**Product:** hobby RC servo, slim 15 mm class

**Who needs it and why**
- Builders of model aircraft, cars and small robot joints need full servo torque in a bay too narrow for a standard servo.
- It sells at a middle price, so cost matters, but play and weak torque lose customers.
- Volume: 100,000 a year.

**Performance at 7.4 V**
- Stall torque 0.77 N m; working torque 0.26 N m.
- 60 degrees in 0.14 s without load.
- 180 degrees of commanded travel.
- Moves a 1 kg load on a 25 mm horn.
- Free play at the horn: 1.5 degrees at most.
- A linkage jammed with the power on must not burn it out.

**Must fit**
- Panel opening 36.7 x 15.5 mm.
- Four mounting screws at 43 x 7.6 mm, in rubber grommets made for 4.4 mm holes.
- Horns with the 25-tooth, 5.9 mm spline, held by an M3 screw.
- Receiver header: three 0.64 mm square pins at 2.54 mm pitch, supply in the middle.
- Supply 6.0 to 8.4 V. Command pulses of 1 to 2 ms at 50 to 333 Hz.

**Size and mass**
- No more than 40 mm from the underside to the tip of the shaft.
- No more than 35 g without the lead.

**Use**
- Mounted inside the model, with dust but no rain.
- People pull on the lead when they fit it. A 20 N tug must not reach the electrical joints.

**Open**
- Processes, suppliers and what is bought or made.

---

## What 15.5 mm of opening leaves

A 15 mm body leaves 0.25 mm a side in the opening. With 1 mm walls, 13 mm remains inside at the upper seam, which limits the gears; beside the motor it narrows to about 12.4 mm.

The torque and speed targets call for 0.77 N m × 7.5 rad/s ÷ 4 = 1.4 W at best power. A brushed motor of 12 x 15 mm wound for 20,500 rpm free and 3.4 mN m stalled would give 1.8 W, or 1.5 W after a train of 81% efficiency. That is enough at steady speed, but not with the start and the losses in lead and bridge. The motor therefore has 13% fewer turns, of thicker wire that fills the same slots. Speed and torque both rise by 1.15, to 23,600 rpm and 3.9 mN m, and it gives 2.4 W, or 1.95 W after the train.

The loads are worked with the full 8.4 V at the motor, where stall rises by 8.4/7.4, from 0.88 to 1.00 N m.

## Getting 278 to 1 into 34 mm

With the 20,500 rpm winding the start would cap the ratio at about 258, while torque asks for about 280, so no ratio would give both. With 23,600 rpm the start takes 0.015 s, losses included. Speed then caps the ratio at 23,600 × 6 × (0.14 − 0.015) ÷ 60 = 295, and torque asks for about 266. Four stages of 58/10, 49/11, 40/10 and 35/13 give 278.2.

| Choice | Taken | Alternative | Why it loses |
|---|---|---|---|
| Stages | Four | Three | Wheels under 12.7 mm limit three stages to about 5.8 × 4 × 3.5 = 81 to 1 |
| Axes | First and third gear share a pin; the second stands over the motor | One straight row | Centres add up to 30.2 mm; with the end radii that is 42.5 mm, and the inside is 34.2 mm |
| Output support | Two ball bearings | Plain bushes | At friction 0.15 they take about 50 mN m at stall, and only about 40 are to spare |
| Position sensor | On the output's axis | On the third gear | That gear turns 180 × 2.69 = 485 degrees, too far for a single-turn potentiometer |
| Case | Three stacked shells | Two halves split lengthwise | The split would cut every bearing and pin seat in two |

The output stands at x = −8.4 mm, the centre pin at 0, the motor at 6.8 and the end pin at 7.5. The last two are only 0.7 mm apart, so a moulded hood bridges the motor pinion and carries the end pin. The second gear is shaped like a hat to clear the hood.

## Teeth that grow with the torque

Modules run 0.2, 0.25, 0.3 and 0.35. Pinions have a profile shift of +0.4 and wheels −0.4, which strengthens the small pinions and leaves the centres unchanged.

- **Last mesh:** 1.00 N m ÷ 6.125 mm = 163 N. Over 2.9 mm of shared face, with a form factor of 0.32, the root sees 163 ÷ (2.9 × 0.35 × 0.32) ≈ 500 MPa. That calls for hardened steel.
- **First mesh:** 4.4 N on 1.4 mm of face gives about 48 MPa. Acetal yields near 65 MPa at room temperature, so it carries a cold stall; warm and repeated stalls need a life test. It is light and quiet at the fast end.
- **Centre pin:** its lower seat takes about 85 N, 3.9 mm below the third gear. On 1.5 mm that bends the pin to 85 × 3.9 ÷ 0.331 ≈ 1,000 MPa at the gear's lower edge, and at most 85 × 5.35 ÷ 0.331 ≈ 1,400 MPa inside its bore. Hardened bearing steel carries that, as it yields above 1,700 MPa. A 1 mm pin would see over 3,300 MPa.
- **Play:** tooth backlash alone gives about 0.5 degrees at the output. Bores 0.015 mm over the pins, and the pins' own seats, bring the estimate to about 1 degree.

## The output between two overlapping wheels

The first and third wheels reach past the output wheel's edge toward its shaft. The shaft is therefore 4.6 mm beside the first wheel and 4.1 mm beside the third, with gaps of 0.18 and 0.17 mm. In torsion the 4.1 mm neck sees 16 × 1,000 ÷ (π × 4.1³) = 74 MPa.

The upper bearing is 6 x 10 x 2.5 mm and the lower 4 x 9 x 2.5 mm, 11.3 mm apart. The upper is rated at about 220 N static. Makers rate the lower at 180 to 225 N, and it is bought at 225 N, because the stops load it with more than 180 N.

A finger under the output wheel meets two lugs on the gear deck at about 95 degrees each way. That is 5 degrees past the commanded range and inside the sensor's 220 degrees. The force is 1.00 N m ÷ 5.34 mm = 187 N (165 N at 7.4 V), on about 3.5 mm², or 53 MPa on the plastic. The lower bearing then carries √(169² + 78²) ≈ 186 N.

The potentiometer's flats enter a slotted coupler pressed into the output's lower end. Crush ribs take out the play there.

## Making 100,000 a year

| Piece | Material | Process and what it asks |
|---|---|---|
| Top cover, middle case, bottom cover | PA6-GF30 | Injection moulded; walls near 1 mm, half a degree of draft on the tall ones |
| Strain relief | TPE | Injection moulded; a side core forms the passage |
| Output gear | 42CrMo4 | Metal injection moulded, tapped, teeth induction hardened, ground, nickel plated; a plain land takes the gate |
| First pinion, second and third gear | 42CrMo4 | Metal injection moulded, reamed, hardened |
| Motor pinion | 42CrMo4 | Metal injection moulded, reamed |
| First wheel | Acetal | Injection moulded; gates sunk in wells |
| Sensor coupler | PA6 | Injection moulded |
| Two pin bushes, one end bush | Brass C360 | Turned, knurled, reamed |
| Control board | FR4 | Etched, two layers, parts soldered on |

Hobbing the teeth loses on the compound gears. The third gear's pinion runs right up to a 12.4 mm wheel, so a hob has no room to run out.

Bought parts are the motor, potentiometer, bearings, pins (1.5 x 11.8 and 1 x 6.8 mm needle rollers), screws, plug and wires. Eight crush ribs centre each bearing and the motor's nose, so the moulded bores need not be held to bearing tolerances.

## Current, heat and wires

The motor has 5.6 ohms and draws 1.32 A stalled with 7.4 V at its tabs. Lead, bridge and shunt may add 0.5 ohm together: the lead with its plug takes about 0.1, so the bridge is chosen for 0.4 with its shunt.

At 8.4 V a jam would heat the motor with 8.4² ÷ 5.6 = 12.6 W. The controller therefore measures the current, and after 0.75 s of stall holds it at 0.39 A: 0.39² × 5.6 = 0.85 W. Braking current is chopped at 1.7 A, which lies above the 8.4 ÷ 5.6 = 1.5 A of a stall. Only the bare board is in the model yet: shunt, bridge and controller must still be placed on it.

The board is 16.35 x 12.2 mm and lies under the potentiometer, beside the motor. The three-core 26 AWG lead leaves through a soft relief in a notch at the lower seam. The sensor's wires are about 20 mm long and turn back in a loop, so all soldering is done with the board outside the case. No wire crosses the moving joint.

## Built on its back

1. Press the upper bearing and two bushes into the top cover. Slide in the output gear with its coupler.
2. Slide the third gear into mesh, then add both pins, the second gear and the first gear. Grease them.
3. Fit bush, lower bearing and motor to the middle case and lower it on: journal first, then pins and motor pinion, last the lip.
4. Set the potentiometer to the coupler's slot and screw it down. Place the soldered board and the relief.
5. Close the bottom cover with four 1.6 x 26 mm screws, which form threads in the top cover and clamp all three shells.

For service the same four screws open the case. The board lifts out on its wires.

## Check against the brief

| Target | Verdict |
|---|---|
| Stall 0.77 N m | Not shown yet: 0.0039 × 278.2 × 0.81 = 0.88 N m with 7.4 V at the motor, and 0.88 × 5.6 ÷ (5.6 + 0.5) = 0.81 N m after lead, bridge and shunt. The 3.4 mN m winding would give 0.766 N m even before those losses. To be tested: the 81% is an estimate, and the train must keep at least 77.3% |
| Working 0.26 N m | Reached on paper without margin: 0.88 × 0.39 ÷ 1.32 = 0.26 N m; torque and temperature to be tested |
| 0.14 s for 60 degrees | Open until drag is measured: 60 ÷ 509 = 0.118 s at steady speed, and spinning up the rotor adds about ½ × 2.7 g × (4 mm)² × 2,471 rad/s ÷ (3.9 mN m × 5.6 ÷ 6.1) = 0.015 s, together 0.133 s. That leaves 6% of the speed for drag in the train; to be tested, and if drag takes more, the winding must change |
| 180 degrees | Met; stops at about ±95 |
| 1 kg on a 25 mm horn | Met for moving it: 0.245 of 0.81 N m; holding it hangs on the working torque |
| Play 1.5 degrees | About 1 degree estimated; to be tested |
| Jammed linkage | 0.85 W held; to be tested |
| Panel opening | Body met, 36.2 x 15 mm; the relief stands out 5.1 mm and must be tilted and flexed through first, to be tested |
| Mounting, spline, M3, header | Met as drawn: 4.4 mm holes at 43 x 7.6 mm; 25 teeth on 5.9 mm; M3, 5 mm deep; contacts for 0.64 mm pins at 2.54 mm, supply in the middle |
| 6.0 to 8.4 V | Met by calculation only in a steady stall, for the steel teeth's roots, centre pin, lugs and bearings: at 8.4 V the lower bearing takes 186 N of its 225 N. A run into a stop at speed adds the rotor's energy; that blow must be worked out for teeth, lugs and bearings before release. The board is to be tested at both voltages |
| Command pulses | To be tested on the finished board |
| Height 40 mm | Met: 35.7 mm |
| Mass 35 g | Met by estimate: about 30 g |
| Dust | To be tested: lipped seams, but no shaft seal and open bearings |
| 20 N on the lead | To be tested: only the relief's 0.15 mm tight fit, and the closed case's 0.2 mm squeeze on its neck, hold the ribbon. If it slips, the lead needs a clamp inside |
| Middle price | Not costed |

These weak spots stay open:

- Torque has only 5% of margin for a weak motor.
- There is no slip clutch, so a crash on the horn goes straight into the teeth. The shock they bear must be worked out, and the buyer asked whether a servo saver is wanted.
- The last two stages' flanks are highly stressed at stall, so their contact stress must be worked out, and wear needs a life test.
- The gear bores are reamed before hardening. A plug gauge must confirm on the first lot that they hold their size.

I hold back the release until the blow into a stop has been worked out and the first motors with this winding have been measured: they must reach 23,600 rpm and 3.9 mN m at 7.4 V.

design.py (build123d, millimetres) builds the pieces and their assembly, and ends with product, the parts list, where each made piece names the folder of its shop programs. Its other words: bodies: what moves as one, the first standing still; joins: how the copies of a body hold; joints: a tree, each at 0 in the pose drawn; stops: copies that meet at the end of a range; couples: gears, screws, belts and cables; cables: drawn only; order: each copy with the way it comes from, and how far; show: about six seconds of the product at work; yearly: how many are made in a year; spec: the ratings, loads, sizes and flows of such a product; drives: what moves each axis; tools: tool points with their payload. Part 1 of 2:

FILE: design.py
"""Hobby RC servo, 15 mm class: brushed motor, four spur stages, potentiometer feedback, 180 degrees of travel."""

import math
from collections import namedtuple

from build123d import *


UP = (Align.CENTER, Align.CENTER, Align.MIN)
DOWN = (Align.CENTER, Align.CENTER, Align.MAX)

# ---------------------------------------------------------------- Case: the three shells share one datum, the middle of the underside
LENGTH, WIDTH, CORNER_R = 36.2, 15, 0.7  # at the upper seam, where the case is widest
WALL, DRAFT, EDGE_R = 1, 0.5, 0.3
LEAD_IN, BREAK = 0.3, 0.1  # the chamfer that guides a piece in, and a broken edge, as at both seams
LOW_SEAM, HIGH_SEAM, SHOULDER, PLATEAU, BOSS_TOP, TIP = 3.4, 23.1, 30, 30.9, 31.6, 35.7
PLATEAU_SIZE, BOSS_D, BOSS_R, BOSS_BLEND, SHAFT_HOLE = (34.6, 13.2), 12, 0.4, 0.2, 6.2
LABEL_X, LABEL_SIZE, LABEL_DEPTH = 8.5, (11, 10.4), 0.25
DIMPLE_X, DIMPLE_D, DIMPLE_DEPTH, PIP_D = 5.2, 2, 0.2, 0.6  # in the label recess, with a pip at its middle
EAR_SPAN, EAR_T, EAR_R = 49.6, 2.2, 1.5
MOUNT_PITCH, MOUNT_HOLE, MOUNT_SLOT = (43, 7.6), 4.4, 2.2  # open holes for rubber grommets
LIP_H, LIP_SET, LIP_PLAY, LIP_RAMP = 0.6, 0.55, 0.05, 35  # stepped lip at both seams, and the angle of its lead-in
SCREW_PITCH, SCREW_BOSS = (32, 10.6), 3.6
RELIEF_R, HEAD_SEAT, BASE_R = (2.1, 2.7), 2.3, 1  # the corner scoops that take the screw heads flare from the seat to the base
RIB = 0.9
DECK_LOW, DECK_TOP, PAD_LOW, PAD_TOP = 17.5, 18.6, 16, 19.4  # gear deck and its raised seats
SCREW_PINS_MEET = 14  # two core pins form each long screw hole
TAPER = math.tan(math.radians(DRAFT))
LOW_LENGTH, LOW_WIDTH = (size - 2 * TAPER * (HIGH_SEAM - LOW_SEAM) for size in (LENGTH, WIDTH))
END_WALL_X = -LOW_LENGTH / 2

# ---------------------------------------------------------------- Gear train, DIN 780 modules, 20 degree involute
Teeth = namedtuple("Teeth", "module count shift topping thinning")  # topping, in modules, blunts the tips; thinning, in mm, gives the backlash
PRESSURE_ANGLE, ROOT_FILLET = 20, 0.3  # the fillet in modules
MOTOR_PINION, FIRST_WHEEL = Teeth(0.2, 10, 0.4, 0.1, 0.02), Teeth(0.2, 58, -0.4, 0, 0.02)
FIRST_PINION, SECOND_WHEEL = Teeth(0.25, 11, 0.4, 0.1, 0.015), Teeth(0.25, 49, -0.4, 0, 0.015)
SECOND_PINION, THIRD_WHEEL = Teeth(0.3, 10, 0.4, 0.1, 0.015), Teeth(0.3, 40, -0.4, 0, 0.015)
THIRD_PINION, OUTPUT_WHEEL = Teeth(0.35, 13, 0.4, 0.1, 0.03), Teeth(0.35, 35, -0.4, 0, 0.01)
STAGES = [(MOTOR_PINION, FIRST_WHEEL), (FIRST_PINION, SECOND_WHEEL), (SECOND_PINION, THIRD_WHEEL), (THIRD_PINION, OUTPUT_WHEEL)]
RATIOS = [wheel.count / pinion.count for pinion, wheel in STAGES]
CENTRES = [pinion.module * (pinion.count + wheel.count) / 2 for pinion, wheel in STAGES]
OUTPUT_X = -8.4
CENTRE_X = OUTPUT_X + CENTRES[3]
END_X = CENTRE_X + CENTRES[2]
MOTOR_X = CENTRE_X + CENTRES[0]

MOTOR_PINION_Z, MOTOR_PINION_H = 19.4, 1.9
FIRST_Z, FIRST_PINION_H, FIRST_WHEEL_T = 19.55, 3, 1.4
SECOND_Z, SECOND_RIM_T, HAT_H, HAT_D, HAT_BORE, HAT_T = 21.3, 1, 4.2, 8.6, 6.4, 1.5
THIRD_Z, THIRD_WHEEL_T, GEARS_TOP = 22.6, 1.7, 27.45
SECOND_H, THIRD_H = GEARS_TOP - SECOND_Z, GEARS_TOP - THIRD_Z
END_PLAY, TOP_PLAY = 0.05, 0.15  # under each gear, and under the top cover, where it takes up the scatter of two mouldings
HUB_D, HUB_PROUD = 3, 0.1  # the hubs of the first and second gear stand proud, and are their thrust faces
STUB_GRIP = 0.04  # the first pinion's hub keeps its teeth, shortened, and is pressed into the acetal wheel
GATE_CIRCLE, GATE_WELL = 7, (1.6, 0.4)  # three wells in that wheel sink the marks of its gates

CENTRE_PIN_D, CENTRE_PIN_L, END_PIN_D, END_PIN_L, PIN_END_PLAY = 1.5, 11.8, 1, 6.8, 0.1  # ISO 3096 needle rollers, trapped by the top cover
GEAR_PLAY, PIN_PLAY = 0.015, 0.01  # of the reamed gear bores on the pins, and of the pins in their seats: about 1 degree of lash at the output
BUSH_D, BUSH_H, BUSH_BOSS, BUSH_PROUD, BUSH_GRIP = 3, 1.6, 4.8, 0.1, 0.03  # knurled outside
LOW_BUSH_Z, HIGH_BUSH_Z = FIRST_Z - END_PLAY - BUSH_H, GEARS_TOP + TOP_PLAY
CENTRE_PIN_ROOF = LOW_BUSH_Z + CENTRE_PIN_L + PIN_END_PLAY
END_PIN_Z = HIGH_BUSH_Z + BUSH_H - PIN_END_PLAY - END_PIN_L
HOOD_D, HOOD_BORE, HOOD_CEILING = 5.6, 3, 21.55  # bridges the motor pinion
HOOD_TOP = SECOND_Z + HAT_H - HAT_T - HUB_PROUD - END_PLAY
WHEEL_ROOM = 0.2

# ---------------------------------------------------------------- Output
SPLINE_TEETH, SPLINE_D, SPLINE_ROOT, SPLINE_LAND, SPLINE_CHAMFER = 25, 5.9, 5.25, 0.15, 0.6  # 25T servo spline
HORN_THREAD, HORN_PITCH, HORN_THREAD_L, HORN_HOLE_L = 3, 0.5, 5, 6.5  # M3 horn screw
Bearing = namedtuple("Bearing", "bore outside width")
HIGH_BEARING, LOW_BEARING = Bearing(6, 10, 2.5), Bearing(4, 9, 2.5)
HIGH_BEARING_Z, LOW_BEARING_Z = 28.2, PAD_TOP - LOW_BEARING.width
SEAT_RIBS, SEAT_RIB_W, SEAT_GRIP, SEAT_PLAY = 8, 0.5, 0.09, 0.08  # crush ribs centre and grip the outer rings and the motor's nose
JOURNAL_PLAY = 0.01  # before plating: the shaft slides into both inner rings by hand
OUTPUT_Z = LOW_BEARING_Z + 0.1
WHEEL_Z, WHEEL_T = 22.5, 3
SPINDLE_D, NECK_D, COLLAR_D, COLLAR_T = 4.6, 4.1, 6.8, 0.4  # spindle and neck clear the first and third wheel
POCKET_D, POCKET_FLATS, POCKET_DEPTH, COUPLER_GRIP = 2.5, 2.3, 3.5, 0.04  # keys the sensor coupler
POCKET_WELL = (1.2, 0.6)  # in the pocket's floor: it takes the mark of the coupler's gate
SLOT_W, SLOT_DEPTH, SLOT_RIB_W, SLOT_RIB_PITCH, SLOT_GRIP = 1.1, 2.5, 0.2, 1.2, 0.09  # crush ribs hold the potentiometer's flats without play
TRAVEL, OVERTRAVEL = 90, 5  # the controller's range to each side, and how far beyond it the stops stand
STOP_ANGLE = TRAVEL + OVERTRAVEL
LAND_R, LAND_W = 6.1, 3.3  # a plain land where the wheel never meshes: it takes the gate, and carries the stop finger
FINGER_L, FINGER_W, FINGER_Z = 2.4, 2.2, PAD_TOP + 0.3
LUG_X, LUG_CORE, LUG_CORE_AT = (1, 5), (1.6, 1), (3.7, 5.9)  # from the output's axis; the core keeps the side wall from sinking

# ---------------------------------------------------------------- Motor, sensor and board
MOTOR_D, MOTOR_L, MOTOR_NOSE, MOTOR_SHAFT, MOTOR_SCREW_PITCH = 12, 15, (4, 1), 1, 9
MOTOR_TAIL, MOTOR_TAB_Y, MOTOR_TAB_L = 0.6, 3.4, 1.2
CRADLE_PLAY, NOSE_GRIP, PINION_GRIP = 0.1, 0.05, 0.015
ARMATURE_D, ARMATURE_L, ARMATURE_TOP, COMMUTATOR, AIR_GAP = 8, 8.5, 3, (2.4, 2.3), 0.2
MOTOR_VOLTS, MOTOR_RPM, MOTOR_STALL, MOTOR_OHMS, EFFICIENCY = 7.4, 23600, 0.0039, 5.6, 0.81
SUPPLY_OHMS = 0.5  # the most that lead, bridge and shunt may add together
POT_D, POT_H, POT_PILOT, POT_PLAY, POT_SHAFT, POT_FLATS = 9, 3.5, 5.8, 0.1, 2, 1
POT_EAR_RADIUS, POT_EAR_ANGLES, POT_EAR_T, POT_BOSS = 6.1, (35, 180), 1, 3.2  # uneven ears fit one way only, and leave the lugs free
POT_LUG_X, POT_LUG_Z, POT_LUG_PITCH, POT_LUG_W = 5.3, -1.1, 1.7, 0.8  # the lugs' tips, from the middle of the mounting face
BOARD_Z, BOARD_T, BOARD_X, BOARD_W, BOARD_NOTCH, BOARD_R = 8.8, 0.8, (-16.7, -0.35), 12.2, (2.8, 2.9), 0.8
LEDGE_X, POST_X, LEDGE_REACH = (-12, -1.6), -7.3, 5.4  # ledges above the board and posts below it reach in to this y
BOARD_PLAY = 0.2  # over the posts, so that closing the case never bends the board
LEAD_PADS = [(-12.5, y) for y in (2, 0, -2)]  # signal, supply, ground
MOTOR_PADS = [(-1.45, y) for y in (MOTOR_TAB_Y, -MOTOR_TAB_Y)]
POT_PADS = [(-14.8, k * POT_LUG_PITCH) for k in (1, 0, -1)]  # ground, wiper, 3.3 V
LEAD_HOLE, WIRE_HOLE, TAB_T = 0.8, 0.6, 0.3

Screw = namedtuple("Screw", "d pitch length head_d head_h pilot clearance")
CASE_SCREW = Screw(1.6, 0.5, 26, 2.8, 0.8, 1.35, 1.8)
MOTOR_SCREW = Screw(1.6, 0.35, 3, 3.2, 1.3, 1.6, 1.8)
POT_SCREW = Screw(1.4, 0.45, 4, 2.5, 0.8, 1.2, 1.5)

# ---------------------------------------------------------------- Lead
LEAD_Z, LEAD_D, WIRE_D, SENSE_D = 4.8, 1.2, 0.8, 0.5
LOOP_X, LOOP_R = -2.4, 1.55  # where the sensor's wires turn back in their service loop
FLANGE, FLANGE_T = (6.2, 3.5), 1.2
NOSE_ROOT, NOSE_TIP, NOSE_L, NOSE_R = (5.4, 2.6), (5.1, 2.2), 3.9, 0.18
NOTCH_W, NOTCH_TOP, KEEPER_T = 4.8, 6, 1.2
LEAD_GRIP, NECK_SQUEEZE = 0.15, 0.2  # the relief is tight on the ribbon, and the closed case squeezes its neck
PLUG_SIZE, PLUG_PITCH, CONTACT_SIZE = (14, 7.9, 2.6), 2.54, (12, 1.5, 1.5)  # JR-type plug for 0.64 square pins
LEAD_ARCH = (-29, 6.4)  # x and z: the stiff ribbon rises as it leaves
COIL_X, COIL_R, COIL_TOP, COIL_QUARTERS, TAIL = -53, 12.5, 5, 11, 20


def tip_r(gear):
    return gear.module * (gear.count / 2 + 1 + gear.shift - gear.topping)


def root_r(gear):
    return gear.module * (gear.count / 2 - 1.25 + gear.shift)


def polar(radius, degrees):
    return radius * math.cos(math.radians(degrees)), radius * math.sin(math.radians(degrees))


def toothed(gear, outside=None):
    """Involute outline with filleted roots and a tooth on +X; outside is the diameter that its tips are shortened to."""
    pressure, pitch = math.radians(PRESSURE_ANGLE), gear.module * gear.count / 2
    base, root, beyond = pitch * math.cos(pressure), root_r(gear), tip_r(gear) + gear.module / 10
    thickness = gear.module * (math.pi / 2 + 2 * gear.shift * math.tan(pressure)) - gear.thinning
    start = max(base, root + 0.4 * gear.module)

    def on_flank(radius, side):
        roll = math.acos(min(base / radius, 1))
        half_tooth = thickness / (2 * pitch) + math.tan(pressure) - pressure - math.tan(roll) + roll
        return polar(radius, side * (180 / gear.count - math.degrees(half_tooth)))

    with BuildSketch() as gap:
        with BuildLine():
            for side in (-1, 1):
                flank = [on_flank(start + (beyond - start) * (k / 4) ** 1.5, side) for k in range(5)]
                Line(on_flank(root, side), flank[0])
                ThreePointArc(*flank[:3])
                ThreePointArc(*flank[2:])
                Line(flank[-1], (beyond + gear.module, 0))
            ThreePointArc(on_flank(root, -1), (root, 0), on_flank(root, 1))
        make_face()
        fillet(gap.vertices().sort_by(Axis.X)[:2], ROOT_FILLET * gear.module)
    with BuildSketch() as outline:
        Circle(outside / 2 if outside else tip_r(gear))
        with PolarLocations(0, gear.count, start_angle=180 / gear.count):
            add(gap.sketch, mode=Mode.SUBTRACT)
    return outline.sketch


def case_outline(inset=0, low=False):
    """The case in plan at the upper seam, or at the lower one, set in by inset."""
    length, width = (LOW_LENGTH, LOW_WIDTH) if low else (LENGTH, WIDTH)
    with BuildSketch() as outline:
        RectangleRounded(length - 2 * inset, width - 2 * inset, max(CORNER_R - inset, 0.4))
    return outline.sketch


def level(z):
    return Plane.XY.offset(z)


def at_height(part, z):
    """The edges that lie flat at height z."""
    return part.edges().filter_by(lambda e: abs(e.bounding_box().min.Z - z) + abs(e.bounding_box().max.Z - z) < 1e-3)


def bore(d, z_mouth, z_end, lead_in=LEAD_IN, draft=0, flare=None):
    """The room of a round hole along Z, d across at its far end. Its mouth has a chamfer lead_in deep and as wide, or flare wide."""
    way, r_mouth = math.copysign(1, z_end - z_mouth), d / 2 + abs(z_end - z_mouth) * math.tan(math.radians(draft))
    with BuildPart() as room:
        with BuildSketch(Plane.XZ):
            with BuildLine():
                Polyline((0, z_mouth), (r_mouth + (flare or lead_in), z_mouth), (r_mouth, z_mouth + way * lead_in), (d / 2, z_end), (0, z_end), close=True)
            make_face()
        revolve(axis=Axis.Z)
    return room.part


def ribbed_seat(d, z_mouth, z_end, grip=SEAT_GRIP):
    """The room of a bearing's outer ring or the motor's nose, d across: a free bore, and ramped ribs in it that are crushed."""
    with BuildPart() as room:
        add(bore(d + SEAT_PLAY, z_mouth, z_end, lead_in=LEAD_IN - BREAK))
        with BuildSketch(level(z_mouth)):
            with PolarLocations(d / 2, SEAT_RIBS, start_angle=180 / SEAT_RIBS):
                Rectangle(WALL, SEAT_RIB_W)
        extrude(amount=z_end - z_mouth, mode=Mode.SUBTRACT)
        add(bore(d - grip, z_mouth, z_end))
    return room.part


def lip(z_seam, low=False):
    """The lip that stands on a seam, still solid, with a ramp round its top."""
    with BuildPart() as step:
        with BuildSketch(level(z_seam)):
            add(case_outline(LIP_SET, low))
        extrude(amount=LIP_H - LEAD_IN)
        extrude(step.faces().sort_by(Axis.Z)[-1], amount=LEAD_IN, taper=LIP_RAMP)
    return step.part


def rebate(z_seam, low=False):
    """The room of that lip in the shell above, with a chamfer at its mouth."""
    with BuildPart() as room:
        with BuildSketch(level(z_seam)):
            add(case_outline(LIP_SET - LIP_PLAY, low))
        extrude(amount=LIP_H)
        with BuildSketch(level(z_seam + BREAK)):
            add(case_outline(LIP_SET - LIP_PLAY, low))
        extrude(amount=-BREAK, taper=-LIP_RAMP)
    return room.part


def hollow(outline, z_mouth, z_floor, draft=DRAFT):
    """The room inside a shell, its floor blended into its walls."""
    with BuildPart() as room:
        with BuildSketch(level(z_mouth)):
            add(outline)
        extrude(amount=z_floor - z_mouth, taper=draft)
        fillet(at_height(room, z_floor), EDGE_R - 0.05)
    return room.part


SCREW_PLACES = [(x * SCREW_PITCH[0] / 2, y * SCREW_PITCH[1] / 2) for x in (-1, 1) for y in (-1, 1)]
MOTOR_SCREW_PLACES = [(MOTOR_X, side * MOTOR_SCREW_PITCH / 2) for side in (-1, 1)]
POT_EARS = [polar(POT_EAR_RADIUS, angle) for angle in POT_EAR_ANGLES]
POT_SCREW_PLACES = [(OUTPUT_X + x, y) for x, y in POT_EARS]


def pot_ears(width):
    """The potentiometer's two ears in plan, or the bosses that they lie on."""
    with BuildSketch() as ears:
        for ear in POT_EARS:
            SlotCenterPoint([v / 2 for v in ear], ear, width)
    return ears.sketch


def corner_bosses(low=False):
    """The four screw bosses in plan, each filled out into its corner of the wall."""
    length, width = (LOW_LENGTH, LOW_WIDTH) if low else (LENGTH, WIDTH)
    with BuildSketch() as bosses:
        with GridLocations(SCREW_PITCH[0] + SCREW_BOSS, SCREW_PITCH[1] + SCREW_BOSS, 2, 2):
            RectangleRounded(2 * SCREW_BOSS, 2 * SCREW_BOSS, SCREW_BOSS / 2)
        Rectangle(length - 1.5 * WALL, width - 1.5 * WALL, mode=Mode.INTERSECT)
    return bosses.sketch


# ---------------------------------------------------------------- Moulded pieces
def make_top_cover():
    ceiling, vault = SHOULDER - WALL, PLATEAU - LABEL_DEPTH - WALL
    bearing_top = HIGH_BEARING_Z + HIGH_BEARING.width
    with BuildPart() as cover:
        with BuildSketch(level(HIGH_SEAM)):
            add(case_outline())
        extrude(amount=SHOULDER - HIGH_SEAM, taper=DRAFT)
        fillet(at_height(cover, SHOULDER), EDGE_R)
        chamfer(at_height(cover, HIGH_SEAM), BREAK)
        with BuildSketch(level(SHOULDER)):
            RectangleRounded(*PLATEAU_SIZE, CORNER_R)
        extrude(amount=PLATEAU - SHOULDER, taper=DRAFT)
        fillet(at_height(cover, PLATEAU), EDGE_R)
        with Locations((OUTPUT_X, 0, PLATEAU)):
            Cylinder(BOSS_D / 2, BOSS_TOP - PLATEAU, align=UP)
        fillet(at_height(cover, BOSS_TOP), BOSS_R)
        fillet(at_height(cover, PLATEAU).sort_by(SortBy.LENGTH)[-1], BOSS_BLEND)
        with BuildSketch(level(PLATEAU)):
            with Locations((LABEL_X, 0)):
                RectangleRounded(*LABEL_SIZE, CORNER_R / 2)
        extrude(amount=-LABEL_DEPTH, mode=Mode.SUBTRACT)
        with Locations((DIMPLE_X, 0, PLATEAU - LABEL_DEPTH)):
            Cone(DIMPLE_D / 4, DIMPLE_D / 2, DIMPLE_DEPTH, align=DOWN, mode=Mode.SUBTRACT)
            Cone(PIP_D / 2, PIP_D / 4, DIMPLE_DEPTH, align=DOWN)
        # Rebate for the lip, and the gear chamber
        add(rebate(HIGH_SEAM), mode=Mode.SUBTRACT)
        add(hollow(case_outline(WALL), HIGH_SEAM + LIP_H, ceiling), mode=Mode.SUBTRACT)
        with BuildSketch(level(ceiling)):
            add(corner_bosses())
        extrude(amount=HIGH_SEAM + LIP_H - ceiling, taper=DRAFT)
        with BuildSketch(mode=Mode.PRIVATE) as under_plateau:
            RectangleRounded(SCREW_PITCH[0] - SCREW_BOSS - WALL, PLATEAU_SIZE[1] - 2 * WALL, CORNER_R)
        add(hollow(under_plateau.sketch, ceiling, vault), mode=Mode.SUBTRACT)
        # Bearing housing, and the bosses of both pin bushes tied by a rib
        with BuildSketch(level(HIGH_BEARING_Z)):
            with Locations((OUTPUT_X, 0)):
                Circle(BOSS_D / 2)
                Rectangle(BOSS_D * 2 / 3, WIDTH - WALL)
        extrude(amount=vault - HIGH_BEARING_Z)
        with BuildSketch(level(HIGH_BUSH_Z + BUSH_PROUD)):
            with Locations((CENTRE_X, 0), (END_X, 0)):
                Circle(BUSH_BOSS / 2)
        extrude(amount=vault - HIGH_BUSH_Z - BUSH_PROUD)
        with BuildSketch(level(HIGH_BEARING_Z)):
            with Locations(((CENTRE_X + END_X) / 2, 0)):
                Rectangle(END_X - CENTRE_X, RIB)
            with Locations((CENTRE_X - BUSH_BOSS / 2, 0)):
                Rectangle(BUSH_BOSS, BUSH_BOSS * 0.9)
        extrude(amount=vault - HIGH_BEARING_Z)
        with Locations((OUTPUT_X, 0)):
            add(ribbed_seat(HIGH_BEARING.outside, HIGH_BEARING_Z, bearing_top), mode=Mode.SUBTRACT)
            Hole(SHAFT_HOLE / 2)
        with Locations((OUTPUT_X, 0, bearing_top)):  # only the outer ring bears on the cover
            Cylinder(HIGH_BEARING.outside / 2 - 0.6, 0.1, align=UP, mode=Mode.SUBTRACT)
        with Locations((CENTRE_X, 0), (END_X, 0)):
            add(bore(BUSH_D - BUSH_GRIP, HIGH_BUSH_Z + BUSH_PROUD, HIGH_BUSH_Z + BUSH_H), mode=Mode.SUBTRACT)
        with Locations((CENTRE_X, 0)):
            add(bore(CENTRE_PIN_D + LEAD_IN, HIGH_BUSH_Z + BUSH_H, CENTRE_PIN_ROOF, lead_in=BREAK), mode=Mode.SUBTRACT)
        with Locations(*SCREW_PLACES):
            add(bore(CASE_SCREW.pilot, HIGH_SEAM + LIP_H, ceiling), mode=Mode.SUBTRACT)
    return cover.part


def make_middle_case():
    lip_top, rebate_top = HIGH_SEAM + LIP_H, LOW_SEAM + LIP_H
    with BuildPart() as case:
        with BuildSketch(level(HIGH_SEAM)) as ears:
            RectangleRounded(EAR_SPAN, WIDTH, EAR_R)
            with GridLocations(*MOUNT_PITCH, 2, 2):
                Circle(MOUNT_HOLE / 2, mode=Mode.SUBTRACT)
            with GridLocations(EAR_SPAN, MOUNT_PITCH[1], 2, 2):
                Rectangle(EAR_SPAN - MOUNT_PITCH[0], MOUNT_SLOT, mode=Mode.SUBTRACT)
            on_slot = lambda v: abs(abs(abs(v.Y) - MOUNT_PITCH[1] / 2) - MOUNT_SLOT / 2) < 0.01
            fillet(ears.vertices().filter_by(on_slot), EDGE_R)
        extrude(amount=-EAR_T, taper=DRAFT)
        with BuildSketch(level(HIGH_SEAM)):
            add(case_outline())
        extrude(amount=LOW_SEAM - HIGH_SEAM, taper=DRAFT)
        # Lip, and the gear chamber down to the deck
        add(lip(HIGH_SEAM))
        add(hollow(case_outline(WALL), lip_top, DECK_TOP), mode=Mode.SUBTRACT)
        with BuildSketch(level(DECK_TOP)):
            add(corner_bosses())
        extrude(amount=lip_top - DECK_TOP, taper=DRAFT)
        # Rebate for the bottom cover, and the room for motor and board
        add(rebate(LOW_SEAM, low=True), mode=Mode.SUBTRACT)
        add(hollow(case_outline(WALL, low=True), rebate_top, DECK_LOW), mode=Mode.SUBTRACT)
        with BuildSketch(level(DECK_LOW)):
            add(corner_bosses(low=True))
        extrude(amount=rebate_top - DECK_LOW, taper=DRAFT)
        with BuildSketch(level(LOW_SEAM)):
            with Locations((END_WALL_X, 0)):
                Rectangle(4 * WALL, NOTCH_W)
        extrude(amount=NOTCH_TOP - LOW_SEAM, mode=Mode.SUBTRACT)
        # Motor cradle and board ledges
        cradle_r, leg_x = MOTOR_D / 2 + CRADLE_PLAY, MOTOR_D / 3
        with BuildSketch(level(DECK_LOW)):
            with Locations((MOTOR_X, 0)):
                Circle(cradle_r + RIB)
                Rectangle(2 * (leg_x + RIB), 2 * WIDTH)
                Circle(cradle_r, mode=Mode.SUBTRACT)
                Rectangle(2 * leg_x, 2 * WIDTH, mode=Mode.SUBTRACT)
            add(case_outline(WALL / 2), mode=Mode.INTERSECT)
        extrude(amount=BOARD_Z - DECK_LOW, taper=DRAFT)
        with BuildSketch(level(DECK_LOW)):
            with Locations(*[(x, side * (LEDGE_REACH + 0.75)) for x in LEDGE_X for side in (-1, 1)]):
                Rectangle(RIB, 1.5)
        extrude(amount=BOARD_Z + BOARD_T - DECK_LOW, taper=DRAFT)
        # Seat of the lower bearing with the potentiometer's bosses, and the centre pin's boss
        with BuildSketch(level(PAD_LOW)):
            with Locations((OUTPUT_X, 0)):
                Circle(LOW_BEARING.outside / 2 + WALL)
                add(pot_ears(POT_BOSS))
        extrude(amount=PAD_TOP - PAD_LOW)
        with BuildSketch(level(DECK_TOP)):
            with Locations((CENTRE_X, 0)):
                Circle(BUSH_BOSS / 2)
            with Locations(((OUTPUT_X + CENTRE_X) / 2, 0)):
                Rectangle(CENTRE_X - OUTPUT_X, BUSH_BOSS * 0.9)
        extrude(amount=PAD_TOP - DECK_TOP)
        # Stop lugs: each has a face for the outer part of the finger's side, and is buttressed along the side wall
        with BuildSketch(level(DECK_TOP)):
            with Locations((OUTPUT_X + sum(LUG_X) / 2, 0)):
                Rectangle(LUG_X[1] - LUG_X[0], WIDTH - WALL)
            with Locations((CENTRE_X, 0)):
                Circle(tip_r(FIRST_WHEEL) + WHEEL_ROOM, mode=Mode.SUBTRACT)
            with Locations((OUTPUT_X, 0)):
                Circle(LOW_BEARING.outside / 2 + LEAD_IN, mode=Mode.SUBTRACT)
                for side in (-1, 1):
                    Rectangle(WIDTH, FINGER_W, rotation=side * STOP_ANGLE, align=(Align.MAX, Align.CENTER), mode=Mode.SUBTRACT)
                with Locations(*[(LUG_CORE_AT[0], side * LUG_CORE_AT[1]) for side in (-1, 1)]):
                    SlotOverall(*LUG_CORE, mode=Mode.SUBTRACT)
        extrude(amount=WHEEL_Z - WHEEL_ROOM - DECK_TOP, taper=DRAFT)
        # Hood over the motor pinion, open toward the first wheel
        with BuildSketch(level(DECK_TOP)):
            with Locations((END_X, 0)):
                Circle(HOOD_D / 2)
            with Locations((CENTRE_X, 0)):
                Circle(tip_r(FIRST_WHEEL) + WHEEL_ROOM, mode=Mode.SUBTRACT)
        extrude(amount=HOOD_TOP - DECK_TOP, taper=DRAFT)
        with Locations((MOTOR_X, 0)):  # the nose is the motor's pilot: its seat fixes the first mesh without play
            add(ribbed_seat(MOTOR_NOSE[0], DECK_LOW, DECK_TOP, NOSE_GRIP), mode=Mode.SUBTRACT)
            add(bore(HOOD_BORE, DECK_LOW, HOOD_CEILING, draft=DRAFT), mode=Mode.SUBTRACT)
        with Locations((END_X, 0)):
            add(bore(END_PIN_D + PIN_PLAY, HOOD_TOP, END_PIN_Z), mode=Mode.SUBTRACT)
        # Seats and screw holes
        with Locations((OUTPUT_X, 0)):
            add(ribbed_seat(LOW_BEARING.outside, PAD_TOP, LOW_BEARING_Z), mode=Mode.SUBTRACT)
            add(bore(POT_PILOT + POT_PLAY, PAD_LOW, LOW_BEARING_Z), mode=Mode.SUBTRACT)
        with Locations((CENTRE_X, 0)):
            add(bore(BUSH_D - BUSH_GRIP, PAD_TOP, LOW_BUSH_Z), mode=Mode.SUBTRACT)
        with Locations(*MOTOR_SCREW_PLACES):
            add(bore(MOTOR_SCREW.clearance, DECK_TOP, DECK_LOW, flare=BREAK), mode=Mode.SUBTRACT)
        with Locations(*POT_SCREW_PLACES):
            add(bore(POT_SCREW.pilot, PAD_LOW, PAD_TOP), mode=Mode.SUBTRACT)
        with Locations(*SCREW_PLACES):  # two core pins meet in each hole
            add(bore(CASE_SCREW.clearance, rebate_top, SCREW_PINS_MEET, flare=BREAK, draft=DRAFT), mode=Mode.SUBTRACT)
            add(bore(CASE_SCREW.clearance, lip_top, SCREW_PINS_MEET, flare=BREAK, draft=DRAFT), mode=Mode.SUBTRACT)
    return case.part


def corner_scoops():
    """The room of the four screw heads: a cone round each, open toward its corner."""
    with BuildPart() as scoops:
        with Locations(*SCREW_PLACES):
            Cone(RELIEF_R[1], RELIEF_R[0], HEAD_SEAT, align=UP)
        with GridLocations(SCREW_PITCH[0] + SCREW_BOSS, SCREW_PITCH[1] + SCREW_BOSS, 2, 2):
            Box(SCREW_BOSS, SCREW_BOSS, HEAD_SEAT, align=UP)
    return scoops.part


def bottom_floor(wall):
    """The bottom cover's hollow in plan, at that distance from its outside."""
    with BuildSketch() as floor:
        add(case_outline(wall, low=True))
        with Locations(*SCREW_PLACES):
            Circle(sum(RELIEF_R) / 2 + wall, mode=Mode.SUBTRACT)
    return floor.sketch


def make_bottom_cover():
    with BuildPart() as cover:
        with BuildSketch():
            RectangleRounded(LOW_LENGTH, LOW_WIDTH, BASE_R + BREAK)
        extrude(amount=HEAD_SEAT)
        fillet(at_height(cover, 0), BASE_R)
        add(corner_scoops(), mode=Mode.SUBTRACT)
        with BuildSketch(level(HEAD_SEAT)):
            add(case_outline(low=True))
        extrude(amount=LOW_SEAM - HEAD_SEAT)
        chamfer(at_height(cover, LOW_SEAM), BREAK)
        # Lip, hollow and the two posts that trap the board
        add(lip(LOW_SEAM, low=True))
        with Locations((END_WALL_X, 0, LOW_SEAM)):
            Box(4 * WALL, NOTCH_W, LIP_H, align=UP, mode=Mode.SUBTRACT)
        with BuildSketch(level(LOW_SEAM)):
            add(case_outline(WALL, low=True))
            add(corner_bosses(low=True), mode=Mode.SUBTRACT)
        extrude(amount=LIP_H, mode=Mode.SUBTRACT)
        add(hollow(bottom_floor(WALL), LOW_SEAM, WALL, draft=0), mode=Mode.SUBTRACT)
        post_out = LOW_WIDTH / 2 - WALL - 2 * LIP_PLAY
        with BuildSketch(level(WALL)):
            with Locations((POST_X, 0)):
                with GridLocations(0, LEDGE_REACH + post_out - 0.2, 1, 2):
                    Rectangle(2 * RIB, post_out - LEDGE_REACH + 0.2)
        extrude(amount=BOARD_Z - BOARD_PLAY - WALL, taper=DRAFT)
        with BuildSketch(level(WALL)):
            with Locations((POST_X, 0)):
                with GridLocations(0, 2 * post_out, 1, 2):
                    Rectangle(2 * RIB + 0.2, WALL)
        extrude(amount=LOW_SEAM + LIP_H - WALL)
        with Locations(*SCREW_PLACES):
            add(bore(CASE_SCREW.clearance, HEAD_SEAT, LOW_SEAM + LIP_H, flare=BREAK), mode=Mode.SUBTRACT)
    return cover.part


def lead_passage():
    with BuildSketch() as passage:
        SlotOverall(3 * LEAD_D - LEAD_GRIP, LEAD_D - LEAD_GRIP)
    return passage.sketch


def make_strain_relief():
    """Origin on the lead's axis at the outer face of the end wall; the nose points to -X."""
    neck_l, neck_h, neck_z = WALL + 0.05, NOTCH_TOP - LOW_SEAM + NECK_SQUEEZE, (NOTCH_TOP + LOW_SEAM) / 2 - LEAD_Z
    with BuildPart() as relief:
        with BuildSketch(Plane.YZ):
            RectangleRounded(*FLANGE, EDGE_R + 0.1)
        extrude(amount=-FLANGE_T)
        fillet(relief.edges().group_by(Axis.X)[0], NOSE_R)
        with BuildSketch(Plane.YZ.offset(-FLANGE_T)):
            RectangleRounded(*NOSE_ROOT, EDGE_R)
        with BuildSketch(Plane.YZ.offset(-FLANGE_T - NOSE_L)):
            RectangleRounded(*NOSE_TIP, EDGE_R)
        loft()
        tip, shoulder = relief.faces().filter_by(Plane.YZ).sort_by(Axis.X)[:2]
        fillet(tip.edges() + shoulder.inner_wires()[0].edges(), NOSE_R)
        # The neck lies in the notch, and the keeper behind the wall
        with Locations((neck_l / 2, 0, neck_z)):
            Box(neck_l, NOTCH_W, neck_h)
        with Locations((neck_l, 0, LOW_SEAM - LEAD_Z)):
            Box(KEEPER_T, *FLANGE, align=(Align.MIN, Align.CENTER, Align.MIN))
        with BuildSketch(Plane.YZ):
            add(lead_passage())
        extrude(amount=2 * NOSE_L, both=True, mode=Mode.SUBTRACT)
    return relief.part


# ---------------------------------------------------------------- Gears, each standing on z = 0
def pinion_teeth(gear, z_low, z_high):
    """A pinion's teeth, their upper ends chamfered so that they slide into mesh."""
    with BuildPart() as teeth:
        with BuildSketch(level(z_low)):
            add(toothed(gear))
        extrude(amount=z_high - z_low)
        with BuildSketch(Plane.XZ):
            crown = tip_r(gear) - LEAD_IN
            Polygon((crown, z_high), (crown + 1, z_high - 1), (crown + 1, z_high), align=None)
        revolve(axis=Axis.Z, mode=Mode.SUBTRACT)
    return teeth.part


def gear_bore(d, z_low, z_high):
    """The room of a gear's bore, with a slim lead-in at each end."""
    return [bore(d, end, (z_low + z_high) / 2, flare=LEAD_IN / 2) for end in (z_low, z_high)]


def make_motor_pinion():
    with BuildPart() as pinion:
        add(pinion_teeth(MOTOR_PINION, 0, MOTOR_PINION_H))
        add(gear_bore(MOTOR_SHAFT - PINION_GRIP, 0, MOTOR_PINION_H), mode=Mode.SUBTRACT)
    return pinion.part


STUB_L = HUB_PROUD + FIRST_WHEEL_T


def make_first_pinion():
    """Its teeth are shortened at the lower end, to press into the first wheel up to the shoulder."""
    with BuildPart() as pinion:
        Cylinder(HUB_D / 2, STUB_L, align=UP)
        chamfer(at_height(pinion, 0), LEAD_IN / 2)
        extrude(toothed(FIRST_PINION), amount=STUB_L, dir=(0, 0, 1), mode=Mode.INTERSECT)
        add(pinion_teeth(FIRST_PINION, STUB_L, FIRST_PINION_H))
        add(gear_bore(CENTRE_PIN_D + GEAR_PLAY, 0, FIRST_PINION_H), mode=Mode.SUBTRACT)
    return pinion.part


GATE_PLACES = [polar(GATE_CIRCLE / 2, angle) for angle in range(0, 360, 120)]


def make_first_wheel():
    with BuildPart() as wheel:
        with BuildSketch():
            add(toothed(FIRST_WHEEL))
            add(toothed(FIRST_PINION, HUB_D - STUB_GRIP), mode=Mode.SUBTRACT)
        extrude(amount=FIRST_WHEEL_T)
        add(bore(2 * root_r(FIRST_PINION) - BREAK, FIRST_WHEEL_T, 0), mode=Mode.SUBTRACT)
        with Locations(*GATE_PLACES):
            Cylinder(GATE_WELL[0] / 2, GATE_WELL[1], align=UP, mode=Mode.SUBTRACT)
    return wheel.part


SECOND_HUB_Z = HAT_H - HAT_T - HUB_PROUD


def make_second_gear():
    """Wheel and pinion in one, hat-shaped: it covers the hood, and lifts its pinion to the third wheel."""
    with BuildPart() as gear:
        with BuildSketch():
            Circle(HAT_D / 2)
        extrude(amount=HAT_H, taper=DRAFT)
        fillet(at_height(gear, HAT_H), EDGE_R)
        extrude(toothed(SECOND_WHEEL), amount=SECOND_RIM_T, dir=(0, 0, 1))
        add(pinion_teeth(SECOND_PINION, HAT_H, SECOND_H))
        add(bore(HAT_BORE, 0, HAT_H - HAT_T, draft=DRAFT), mode=Mode.SUBTRACT)
        with Locations((0, 0, SECOND_HUB_Z)):
            Cylinder(HUB_D / 2, HUB_PROUD, align=UP)
        add(gear_bore(END_PIN_D + GEAR_PLAY, SECOND_HUB_Z, SECOND_H), mode=Mode.SUBTRACT)
    return gear.part


def make_third_gear():
    """Wheel and pinion in one. It is fitted the other way up, with the wheel on top."""
    with BuildPart() as gear:
        extrude(toothed(THIRD_WHEEL), amount=THIRD_WHEEL_T, dir=(0, 0, 1))
        with BuildSketch(level(THIRD_WHEEL_T)):
            add(toothed(THIRD_PINION))
        extrude(amount=THIRD_H - THIRD_WHEEL_T)
        add(gear_bore(CENTRE_PIN_D + GEAR_PLAY, 0, THIRD_H), mode=Mode.SUBTRACT)
    return gear.part


# Heights on the output gear, from the end of its lower journal
JOURNAL_TOP, WHEEL_LOW, COLLAR_TOP, SHAFT_L = (z - OUTPUT_Z for z in (PAD_TOP, WHEEL_Z, HIGH_BEARING_Z - TOP_PLAY, TIP))
WHEEL_TOP, NECK_TOP, SEAT_TOP = WHEEL_LOW + WHEEL_T, COLLAR_TOP - COLLAR_T, COLLAR_TOP + TOP_PLAY + HIGH_BEARING.width + 0.3
JOURNAL_D, SEAT_D = (bearing.bore - JOURNAL_PLAY for bearing in (LOW_BEARING, HIGH_BEARING))


def serration():
    """The spline in plan: straight flanks between narrow lands."""
    step, corners = 360 / SPLINE_TEETH, []
    tip, root = (math.degrees(SPLINE_LAND / d) for d in (SPLINE_D, SPLINE_ROOT))
    for k in range(SPLINE_TEETH):
        corners += [polar(SPLINE_D / 2, k * step + side * tip) for side in (-1, 1)]
        corners += [polar(SPLINE_ROOT / 2, (k + 0.5) * step + side * root) for side in (-1, 1)]
    with BuildSketch() as outline:
        Polygon(*corners, align=None)
    return outline.sketch


def keyed_outline(grip=0):
    """The coupler's pocket in plan, round with two flats, grown by grip."""
    with BuildSketch() as outline:
        Circle((POCKET_D + grip) / 2)
        Rectangle(2 * POCKET_D, POCKET_FLATS + grip, mode=Mode.INTERSECT)
    return outline.sketch


def make_output_gear():
    with BuildPart() as gear:
        with BuildSketch(level(SEAT_TOP)):
            add(serration())
        extrude(amount=SHAFT_L - SEAT_TOP, taper=DRAFT / 2)
        with BuildSketch(Plane.XZ):
            crown = SPLINE_D / 2 - SPLINE_CHAMFER
            Polygon((crown, SHAFT_L), (crown + 1, SHAFT_L - 1), (crown + 1, SHAFT_L), align=None)
        revolve(axis=Axis.Z, mode=Mode.SUBTRACT)
        # Journal, spindle, neck, collar and bearing seat
        with BuildSketch(Plane.XZ):
            journal, seat = JOURNAL_D / 2, SEAT_D / 2
            Polygon((0, 0), (journal - LEAD_IN / 2, 0), (journal, LEAD_IN), (journal, JOURNAL_TOP), (SPINDLE_D / 2, JOURNAL_TOP),
                    (SPINDLE_D / 2, WHEEL_TOP), (NECK_D / 2, WHEEL_TOP), (NECK_D / 2, NECK_TOP), (COLLAR_D / 2, NECK_TOP),
                    (COLLAR_D / 2, COLLAR_TOP), (seat, COLLAR_TOP), (seat, SEAT_TOP - LEAD_IN), (SPLINE_D / 2 + 0.01, SEAT_TOP), (0, SEAT_TOP), align=None)
        revolve(axis=Axis.Z)
        # Wheel with its plain land, the stop finger under that, and the coupler's pocket
        with BuildSketch(level(WHEEL_LOW)):
            add(toothed(OUTPUT_WHEEL))
            with Locations((-LAND_R, 0)):
                Rectangle(LAND_R, LAND_W, align=(Align.MIN, Align.CENTER))
                Rectangle(LAND_R, WIDTH, align=(Align.MAX, Align.CENTER), mode=Mode.SUBTRACT)
        extrude(amount=WHEEL_T)
        with BuildSketch(level(WHEEL_LOW)):
            with Locations((FINGER_L / 2 - LAND_R, 0)):
                RectangleRounded(FINGER_L, FINGER_W, BREAK)
        extrude(amount=FINGER_Z - WHEEL_Z, taper=DRAFT)
        extrude(keyed_outline(), amount=POCKET_DEPTH, dir=(0, 0, 1), mode=Mode.SUBTRACT)
        with Locations((0, 0, POCKET_DEPTH)):
            Cylinder(POCKET_WELL[0] / 2, POCKET_WELL[1], align=UP, mode=Mode.SUBTRACT)
        add(bore(HORN_THREAD, SHAFT_L, SHAFT_L - HORN_THREAD_L), mode=Mode.SUBTRACT)
        add(bore(HORN_THREAD - HORN_PITCH, SHAFT_L, SHAFT_L - HORN_HOLE_L), mode=Mode.SUBTRACT)
    return gear.part


def make_sensor_coupler():
    """A slotted plug in the output's journal."""
    with BuildPart() as coupler:
        extrude(keyed_outline(COUPLER_GRIP), amount=POCKET_DEPTH - 2 * LEAD_IN, dir=(0, 0, 1))
        with BuildSketch(level(POCKET_DEPTH - 2 * LEAD_IN)):
            add(keyed_outline(COUPLER_GRIP))
        with BuildSketch(level(POCKET_DEPTH)):
            add(keyed_outline(-LEAD_IN))
        loft()
        with BuildSketch():
            Rectangle(2 * POCKET_D, SLOT_W)
            with GridLocations(SLOT_RIB_PITCH, 0, 2, 1):
                Rectangle(SLOT_RIB_W, SLOT_W, mode=Mode.SUBTRACT)
            Rectangle(2 * POCKET_D, POT_FLATS - SLOT_GRIP)
        extrude(amount=SLOT_DEPTH, mode=Mode.SUBTRACT)
        with BuildSketch(Plane.YZ):  # slot and ribs begin with a ramp
            mouth, throat = (SLOT_W + LEAD_IN) / 2, (POT_FLATS - SLOT_GRIP) / 2 - BREAK
            Polygon((-mouth, 0), (mouth, 0), (throat, 2 * LEAD_IN), (-throat, 2 * LEAD_IN), align=None)
        extrude(amount=POCKET_D, both=True, mode=Mode.SUBTRACT)
    return coupler.part


def bush_for(pin_d):
    """The thrust face, with the lead-in for the pin, is on top."""
    with BuildPart() as bush:
        Cylinder(BUSH_D / 2, BUSH_H, align=UP)
        chamfer(bush.edges().filter_by(GeomType.CIRCLE), BREAK)
        add(bore(pin_d + PIN_PLAY, BUSH_H, 0), mode=Mode.SUBTRACT)
    return bush.part


def make_pin_bush():
    return bush_for(CENTRE_PIN_D)


def make_end_bush():
    return bush_for(END_PIN_D)


def make_control_board():
    """The bare board. Its origin is the case's own in plan."""
    with BuildPart() as board:
        with BuildSketch() as outline:
            with Locations((sum(BOARD_X) / 2, 0)):
                Rectangle(BOARD_X[1] - BOARD_X[0], BOARD_W)
            with Locations((BOARD_X[0], 0)):
                with GridLocations(0, BOARD_W, 1, 2):
                    Rectangle(2 * BOARD_NOTCH[0], 2 * BOARD_NOTCH[1], mode=Mode.SUBTRACT)
            fillet(outline.vertices(), BOARD_R)
            with Locations(*LEAD_PADS):
                Circle(LEAD_HOLE / 2, mode=Mode.SUBTRACT)
            with Locations(*MOTOR_PADS, *POT_PADS):
                Circle(WIRE_HOLE / 2, mode=Mode.SUBTRACT)
        extrude(amount=BOARD_T)
    return board.part


# ---------------------------------------------------------------- Bought pieces
def dowel(d, length):
    with BuildPart() as pin:
        Cylinder(d / 2, length, align=UP)
        chamfer(pin.edges().filter_by(GeomType.CIRCLE), d / 10)
    return pin.part


def make_centre_pin():
    return dowel(CENTRE_PIN_D, CENTRE_PIN_L)


def make_end_pin():
    return dowel(END_PIN_D, END_PIN_L)


def bearing_ring(bearing, outer):
    """One ring of a miniature ball bearing."""
    land = (bearing.outside - bearing.bore) / 8
    split = bearing.bore / 2 + land
    with BuildPart() as ring:
        with BuildSketch():
            Circle(bearing.outside / 2 if outer else split)
            Circle(bearing.outside / 2 - land if outer else bearing.bore / 2, mode=Mode.SUBTRACT)
        extrude(amount=bearing.width)
        if outer:
            with BuildSketch(level(0.15)):
                Circle(bearing.outside / 2 - land)
                Circle(split + 0.03, mode=Mode.SUBTRACT)
            extrude(amount=bearing.width - 0.3)
    return ring.part


def make_upper_outer_ring():
    return bearing_ring(HIGH_BEARING, outer=True)


def make_upper_inner_ring():
    return bearing_ring(HIGH_BEARING, outer=False)


def make_lower_outer_ring():
    return bearing_ring(LOW_BEARING, outer=True)


def make_lower_inner_ring():
    return bearing_ring(LOW_BEARING, outer=False)


def pan_screw(screw):
    """Cross-recessed pan head on z = 0, the shank toward -Z."""
    with BuildPart() as part:
        Cylinder(screw.head_d / 2, screw.head_h, align=UP)
        fillet(at_height(part, screw.head_h), screw.head_d / 6)
        Cylinder(screw.d / 2, screw.length, align=DOWN)
        chamfer(at_height(part, -screw.length), screw.d / 8)
        with BuildSketch(level(screw.head_h)):
            Rectangle(screw.d, screw.d / 4)
            Rectangle(screw.d / 4, screw.d)
        extrude(amount=-0.6 * screw.head_h, mode=Mode.SUBTRACT)
    return part.part


def make_case_screw():
    return pan_screw(CASE_SCREW)


def make_motor_screw():
    return pan_screw(MOTOR_SCREW)


def make_sensor_screw():
    return pan_screw(POT_SCREW)


def make_motor_can():
    """Front face on z = 0, with two tapped holes; two solder tabs at the rear."""
    with BuildPart() as can:
        Cylinder(MOTOR_D / 2, MOTOR_L, align=DOWN)
        fillet(can.edges().filter_by(GeomType.CIRCLE), EDGE_R)
        Cylinder(MOTOR_NOSE[0] / 2, MOTOR_NOSE[1], align=UP)
        chamfer(at_height(can, MOTOR_NOSE[1]), BREAK)
        with Locations((0, 0, -MOTOR_L)):
            Cylinder(MOTOR_NOSE[0] / 2, MOTOR_TAIL, align=DOWN)
            with GridLocations(0, 2 * MOTOR_TAB_Y, 1, 2):
                Box(TAB_T, 1.4, MOTOR_TAB_L, align=DOWN)
        with GridLocations(0, MOTOR_SCREW_PITCH, 1, 2):
            Cylinder(MOTOR_SCREW.d / 2, MOTOR_SCREW.length - 0.4, align=DOWN, mode=Mode.SUBTRACT)
        with Locations((0, 0, -MOTOR_L)):
            Cylinder(MOTOR_SHAFT / 2 + 0.02, MOTOR_L + MOTOR_NOSE[1], align=UP, mode=Mode.SUBTRACT)
        with Locations((0, 0, -ARMATURE_TOP + AIR_GAP)):  # between the magnets, and down to the brushes
            Cylinder(ARMATURE_D / 2 + AIR_GAP, ARMATURE_L + COMMUTATOR[1] + 2 * AIR_GAP, align=DOWN, mode=Mode.SUBTRACT)
    return can.part


def make_motor_rotor():
    """Shaft, three-pole armature and commutator."""
    with BuildPart() as rotor:
        with BuildSketch(level(-ARMATURE_TOP)):
            Circle(ARMATURE_D / 2)
            with PolarLocations(ARMATURE_D / 2, 3):
                Rectangle(ARMATURE_D / 2, ARMATURE_D / 8, mode=Mode.SUBTRACT)
        extrude(amount=-ARMATURE_L)
        with Locations((0, 0, -ARMATURE_TOP - ARMATURE_L)):
            Cylinder(COMMUTATOR[0] / 2, COMMUTATOR[1], align=DOWN)
        with Locations((0, 0, END_PLAY - MOTOR_L)):
            Cylinder(MOTOR_SHAFT / 2, MOTOR_PINION_Z + MOTOR_PINION_H - DECK_LOW + MOTOR_L - END_PLAY, align=UP)
        chamfer(rotor.edges().group_by(Axis.Z)[-1], BREAK)
    return rotor.part


def make_potentiometer():
    """Mounting face on z = 0, with its pilot; two ears, and three lugs in its side."""
    with BuildPart() as pot:
        Cylinder(POT_D / 2, POT_H, align=DOWN)
        with BuildSketch():
            add(pot_ears(POT_SCREW.head_d + 0.3))
            with Locations(*POT_EARS):
                Circle(POT_SCREW.clearance / 2, mode=Mode.SUBTRACT)
        extrude(amount=-POT_EAR_T)
        Cylinder(POT_PILOT / 2, LOW_BEARING_Z - PAD_LOW - 0.2, align=UP)
        with Locations(*[(POT_LUG_X, y, POT_LUG_Z) for _, y in POT_PADS]):
            Box(POT_D / 4, POT_LUG_W, TAB_T, align=(Align.MAX, Align.CENTER, Align.CENTER))
        with Locations((0, 0, 1 - POT_H)):
            Cylinder(POT_SHAFT / 2 + 0.02, 2 * POT_H, align=UP, mode=Mode.SUBTRACT)
    return pot.part


def make_potentiometer_shaft():
    flats_z, top = OUTPUT_Z - PAD_LOW - 0.2, OUTPUT_Z + SLOT_DEPTH - PAD_LOW - 0.3
    with BuildPart() as shaft:
        with Locations((0, 0, 1.05 - POT_H)):
            Cylinder(POT_SHAFT / 2, top + POT_H - 1.05, align=UP)
        with BuildSketch(level(flats_z)):
            with GridLocations(0, POT_FLATS + POT_SHAFT, 1, 2):
                Rectangle(2 * POT_SHAFT, POT_SHAFT)
        extrude(amount=top - flats_z, mode=Mode.SUBTRACT)
        chamfer(at_height(shaft, top).filter_by(GeomType.LINE), LEAD_IN)
    return shaft.part


def make_plug_shell():
    """Lies on z = 0, wires entering at x = 0; two bevelled edges key it."""
    length, width, height = PLUG_SIZE
    with BuildPart() as shell:
        Box(*PLUG_SIZE, align=(Align.MIN, Align.CENTER, Align.MIN))
        chamfer(shell.edges().filter_by(Axis.X).group_by(Axis.Z)[0], 0.6)
        with Locations(*[(0, k * PLUG_PITCH, height / 2) for k in (-1, 0, 1)]):
            Box(length - 1, *CONTACT_SIZE[1:], align=(Align.MIN, Align.CENTER, Align.CENTER), mode=Mode.SUBTRACT)
            Box(length, 0.9, 0.9, align=(Align.MIN, Align.CENTER, Align.CENTER), mode=Mode.SUBTRACT)
        with Locations(*[(length * 0.6, k * PLUG_PITCH, height) for k in (-1, 0, 1)]):  # latch windows
            Box(2.5, 1.2, height / 2, align=DOWN, mode=Mode.SUBTRACT)
    return shell.part


def make_plug_contact():
    with BuildPart() as contact:
        Box(*CONTACT_SIZE, align=(Align.MIN, Align.CENTER, Align.CENTER))
        with Locations((CONTACT_SIZE[0], 0, 0)):
            Box(CONTACT_SIZE[0], 0.64, 0.64, mode=Mode.SUBTRACT)
    return contact.part


# ---------------------------------------------------------------- Assembly
def meshing(turn, gear, mate, toward):
    """How far mate is turned when it meshes with gear, which is turned by turn and sees it in the direction toward."""
    return toward + 180 + 180 / mate.count - (turn - toward) * gear.count / mate.count

THIRD_TURN = meshing(0, OUTPUT_WHEEL, THIRD_PINION, 0)
SECOND_TURN = meshing(THIRD_TURN, THIRD_WHEEL, SECOND_PINION, 0)
FIRST_TURN = meshing(SECOND_TURN, SECOND_WHEEL, FIRST_PINION, 180)
MOTOR_TURN = meshing(FIRST_TURN, FIRST_WHEEL, MOTOR_PINION, 0)
PLUG_AT = (COIL_X + COIL_R, COIL_R - TAIL, 0)
PLUG_PLACE = Location(PLUG_AT, (0, 0, -90))
FLIPPED = (180, 0, 0)

if __name__ == "__main__":
    bush, case_screw, motor_screw, sensor_screw, contact = make_pin_bush(), make_case_screw(), make_motor_screw(), make_sensor_screw(), make_plug_contact()
    assembly = Compound(children=[
        Location() * make_middle_case(),  # Middle case-1
        Location() * make_top_cover(),  # Top cover-1
        Location() * make_bottom_cover(),  # Bottom cover-1
        *[Location((x, y, HEAD_SEAT), FLIPPED) * case_screw for x, y in SCREW_PLACES],  # Case screw
        Location((END_WALL_X, 0, LEAD_Z)) * make_strain_relief(),  # Strain relief-1
        Location((OUTPUT_X, 0, OUTPUT_Z)) * make_output_gear(),  # Output gear-1
        Location((OUTPUT_X, 0, OUTPUT_Z)) * make_sensor_coupler(),  # Sensor coupler-1
        Location((OUTPUT_X, 0, HIGH_BEARING_Z)) * make_upper_outer_ring(),  # Upper outer ring-1
        Location((OUTPUT_X, 0, HIGH_BEARING_Z)) * make_upper_inner_ring(),  # Upper inner ring-1
        Location((OUTPUT_X, 0, LOW_BEARING_Z)) * make_lower_outer_ring(),  # Lower outer ring-1
        Location((OUTPUT_X, 0, LOW_BEARING_Z)) * make_lower_inner_ring(),  # Lower inner ring-1
        Location((CENTRE_X, 0, LOW_BUSH_Z)) * bush,  # Pin bush-1
        Location((CENTRE_X, 0, HIGH_BUSH_Z + BUSH_H), FLIPPED) * bush,  # Pin bush-2
        Location((END_X, 0, HIGH_BUSH_Z + BUSH_H), FLIPPED) * make_end_bush(),  # End bush-1
        Location((CENTRE_X, 0, LOW_BUSH_Z)) * make_centre_pin(),  # Centre pin-1
        Location((END_X, 0, END_PIN_Z)) * make_end_pin(),  # End pin-1
        Location((CENTRE_X, 0, FIRST_Z), (0, 0, FIRST_TURN)) * make_first_pinion(),  # First pinion-1
        Location((CENTRE_X, 0, FIRST_Z + HUB_PROUD), (0, 0, FIRST_TURN)) * make_first_wheel(),  # First wheel-1
        Location((END_X, 0, SECOND_Z), (0, 0, SECOND_TURN)) * make_second_gear(),  # Second gear-1
        Location((CENTRE_X, 0, GEARS_TOP), (0, 0, THIRD_TURN)) * Rotation(FLIPPED) * make_third_gear(),  # Third gear-1
        Location((MOTOR_X, 0, DECK_LOW)) * make_motor_can(),  # Motor can-1
        Location((MOTOR_X, 0, DECK_LOW)) * make_motor_rotor(),  # Motor rotor-1
        Location((MOTOR_X, 0, MOTOR_PINION_Z), (0, 0, MOTOR_TURN)) * make_motor_pinion(),  # Motor pinion-1
        *[Location((x, y, DECK_TOP)) * motor_screw for x, y in MOTOR_SCREW_PLACES],  # Motor screw
        Location((OUTPUT_X, 0, PAD_LOW)) * make_potentiometer(),  # Potentiometer-1
        Location((OUTPUT_X, 0, PAD_LOW)) * make_potentiometer_shaft(),  # Potentiometer shaft-1
        *[Location((x, y, PAD_LOW - POT_EAR_T), FLIPPED) * sensor_screw for x, y in POT_SCREW_PLACES],  # Sensor screw
        Location((0, 0, BOARD_Z)) * make_control_board(),  # Control board-1
        PLUG_PLACE * make_plug_shell(),  # Plug shell-1
        *[PLUG_PLACE * Location((1, k * PLUG_PITCH, PLUG_SIZE[2] / 2)) * contact for k in (-1, 0, 1)],  # Plug contact
    ])


# ---------------------------------------------------------------- Wiring
def wire(d, finish, way):
    return {"d": d, "finish": finish, "through": [["case", point, heading] for point, heading in way]}


def lead_wire(side, pad, finish):
    """One core of the ribbon, from its hole in the board through the relief and round the coil to its contact."""
    y, (arch_x, arch_z), eighths = side * LEAD_D, LEAD_ARCH, 2 * COIL_QUARTERS
    way = [([*pad, BOARD_Z], [0, 0, -1]),
           ([END_WALL_X + WALL + KEEPER_T - 0.4, y, LEAD_Z], [-1, 0, 0]),
           ([END_WALL_X - FLANGE_T - NOSE_L + 0.4, y, LEAD_Z], [-1, 0, 0]),
           ([arch_x, y, arch_z], [-1, 0, 0.15])]
    for k in range(eighths + 1):
        angle = -90 - 45 * k
        dx, dy = polar(COIL_R - y, angle)
        way.append(([COIL_X + dx, COIL_R + dy, COIL_TOP + (LEAD_D / 2 - COIL_TOP) * k / eighths], [*polar(1, angle - 90), 0]))
    way.append(([PLUG_AT[0] - side * PLUG_PITCH, PLUG_AT[1] - 1, PLUG_SIZE[2] / 2], [0, -1, 0]))
    return wire(LEAD_D, finish, way)


def motor_wire(pad, finish):
    """Down from the board, and under the can to its tab."""
    (x, y), under, bend = pad, DECK_LOW - MOTOR_L - MOTOR_TAB_L + WIRE_D / 2, 3.5 * WIRE_D
    return wire(WIRE_D, finish, [([x, y, BOARD_Z], [0, 0, -1]), ([x, y, under + bend], [0, 0, -1]),
                                 ([x + bend, y, under], [1, 0, 0]), ([MOTOR_X - TAB_T / 2, y, under], [1, 0, 0])])


def sensor_wire(pad, finish):
    """From its hole in the board along under the potentiometer, and back in a loop to its lug: 20 mm, so that the board is soldered outside the case."""
    (x, y), lug_z = pad, PAD_LOW + POT_LUG_Z
    run_z = lug_z - 2 * LOOP_R
    return wire(SENSE_D, finish, [([x, y, BOARD_Z + BOARD_T], [0, 0, 1]), ([x + run_z - BOARD_Z - BOARD_T, y, run_z], [1, 0, 0]),
                                  ([LOOP_X, y, run_z], [1, 0, 0]), ([LOOP_X + LOOP_R, y, run_z + LOOP_R], [0, 0, 1]),
                                  ([LOOP_X, y, lug_z], [-1, 0, 0]), ([OUTPUT_X + POT_LUG_X, y, lug_z], [-1, 0, 0])])


def screw_thread(screw, forming):
    return [{"male": True, "d": screw.d, "pitch": -screw.pitch if forming else screw.pitch, "from": [0, 0, 0], "to": [0, 0, -screw.length]}]


def hinge(name, body, x, **more):
    return {"name": name, "type": "hinge", "on": "case", "moves": body, "at": [x, 0, WHEEL_Z], "axis": [0, 0, 1], **more}


RATIO = math.prod(RATIOS)  # 278.2 to 1
STALL_TORQUE = round(MOTOR_STALL * MOTOR_OHMS / (MOTOR_OHMS + SUPPLY_OHMS) * RATIO * EFFICIENCY, 2)  # 0.81 N m
RATED_TORQUE = 0.26  # N m, at 0.39 A, with 0.85 W of heat in the motor
SPEED = round(MOTOR_RPM * 6 / RATIO)  # 509 degrees a second: 0.133 s for 60 degrees with the start
MOTOR = "brushed DC motor 1215, 7.4 V, 23600 rpm, stall 3.9 mN m at 1.32 A"
SENSOR = "servo potentiometer 9 mm, 5k linear, 220 deg"
PLUG = "JR-type servo plug, 3 ways at 2.54, 12 V DC, 3 A"
BLACK = "#2a2b30 plastic"
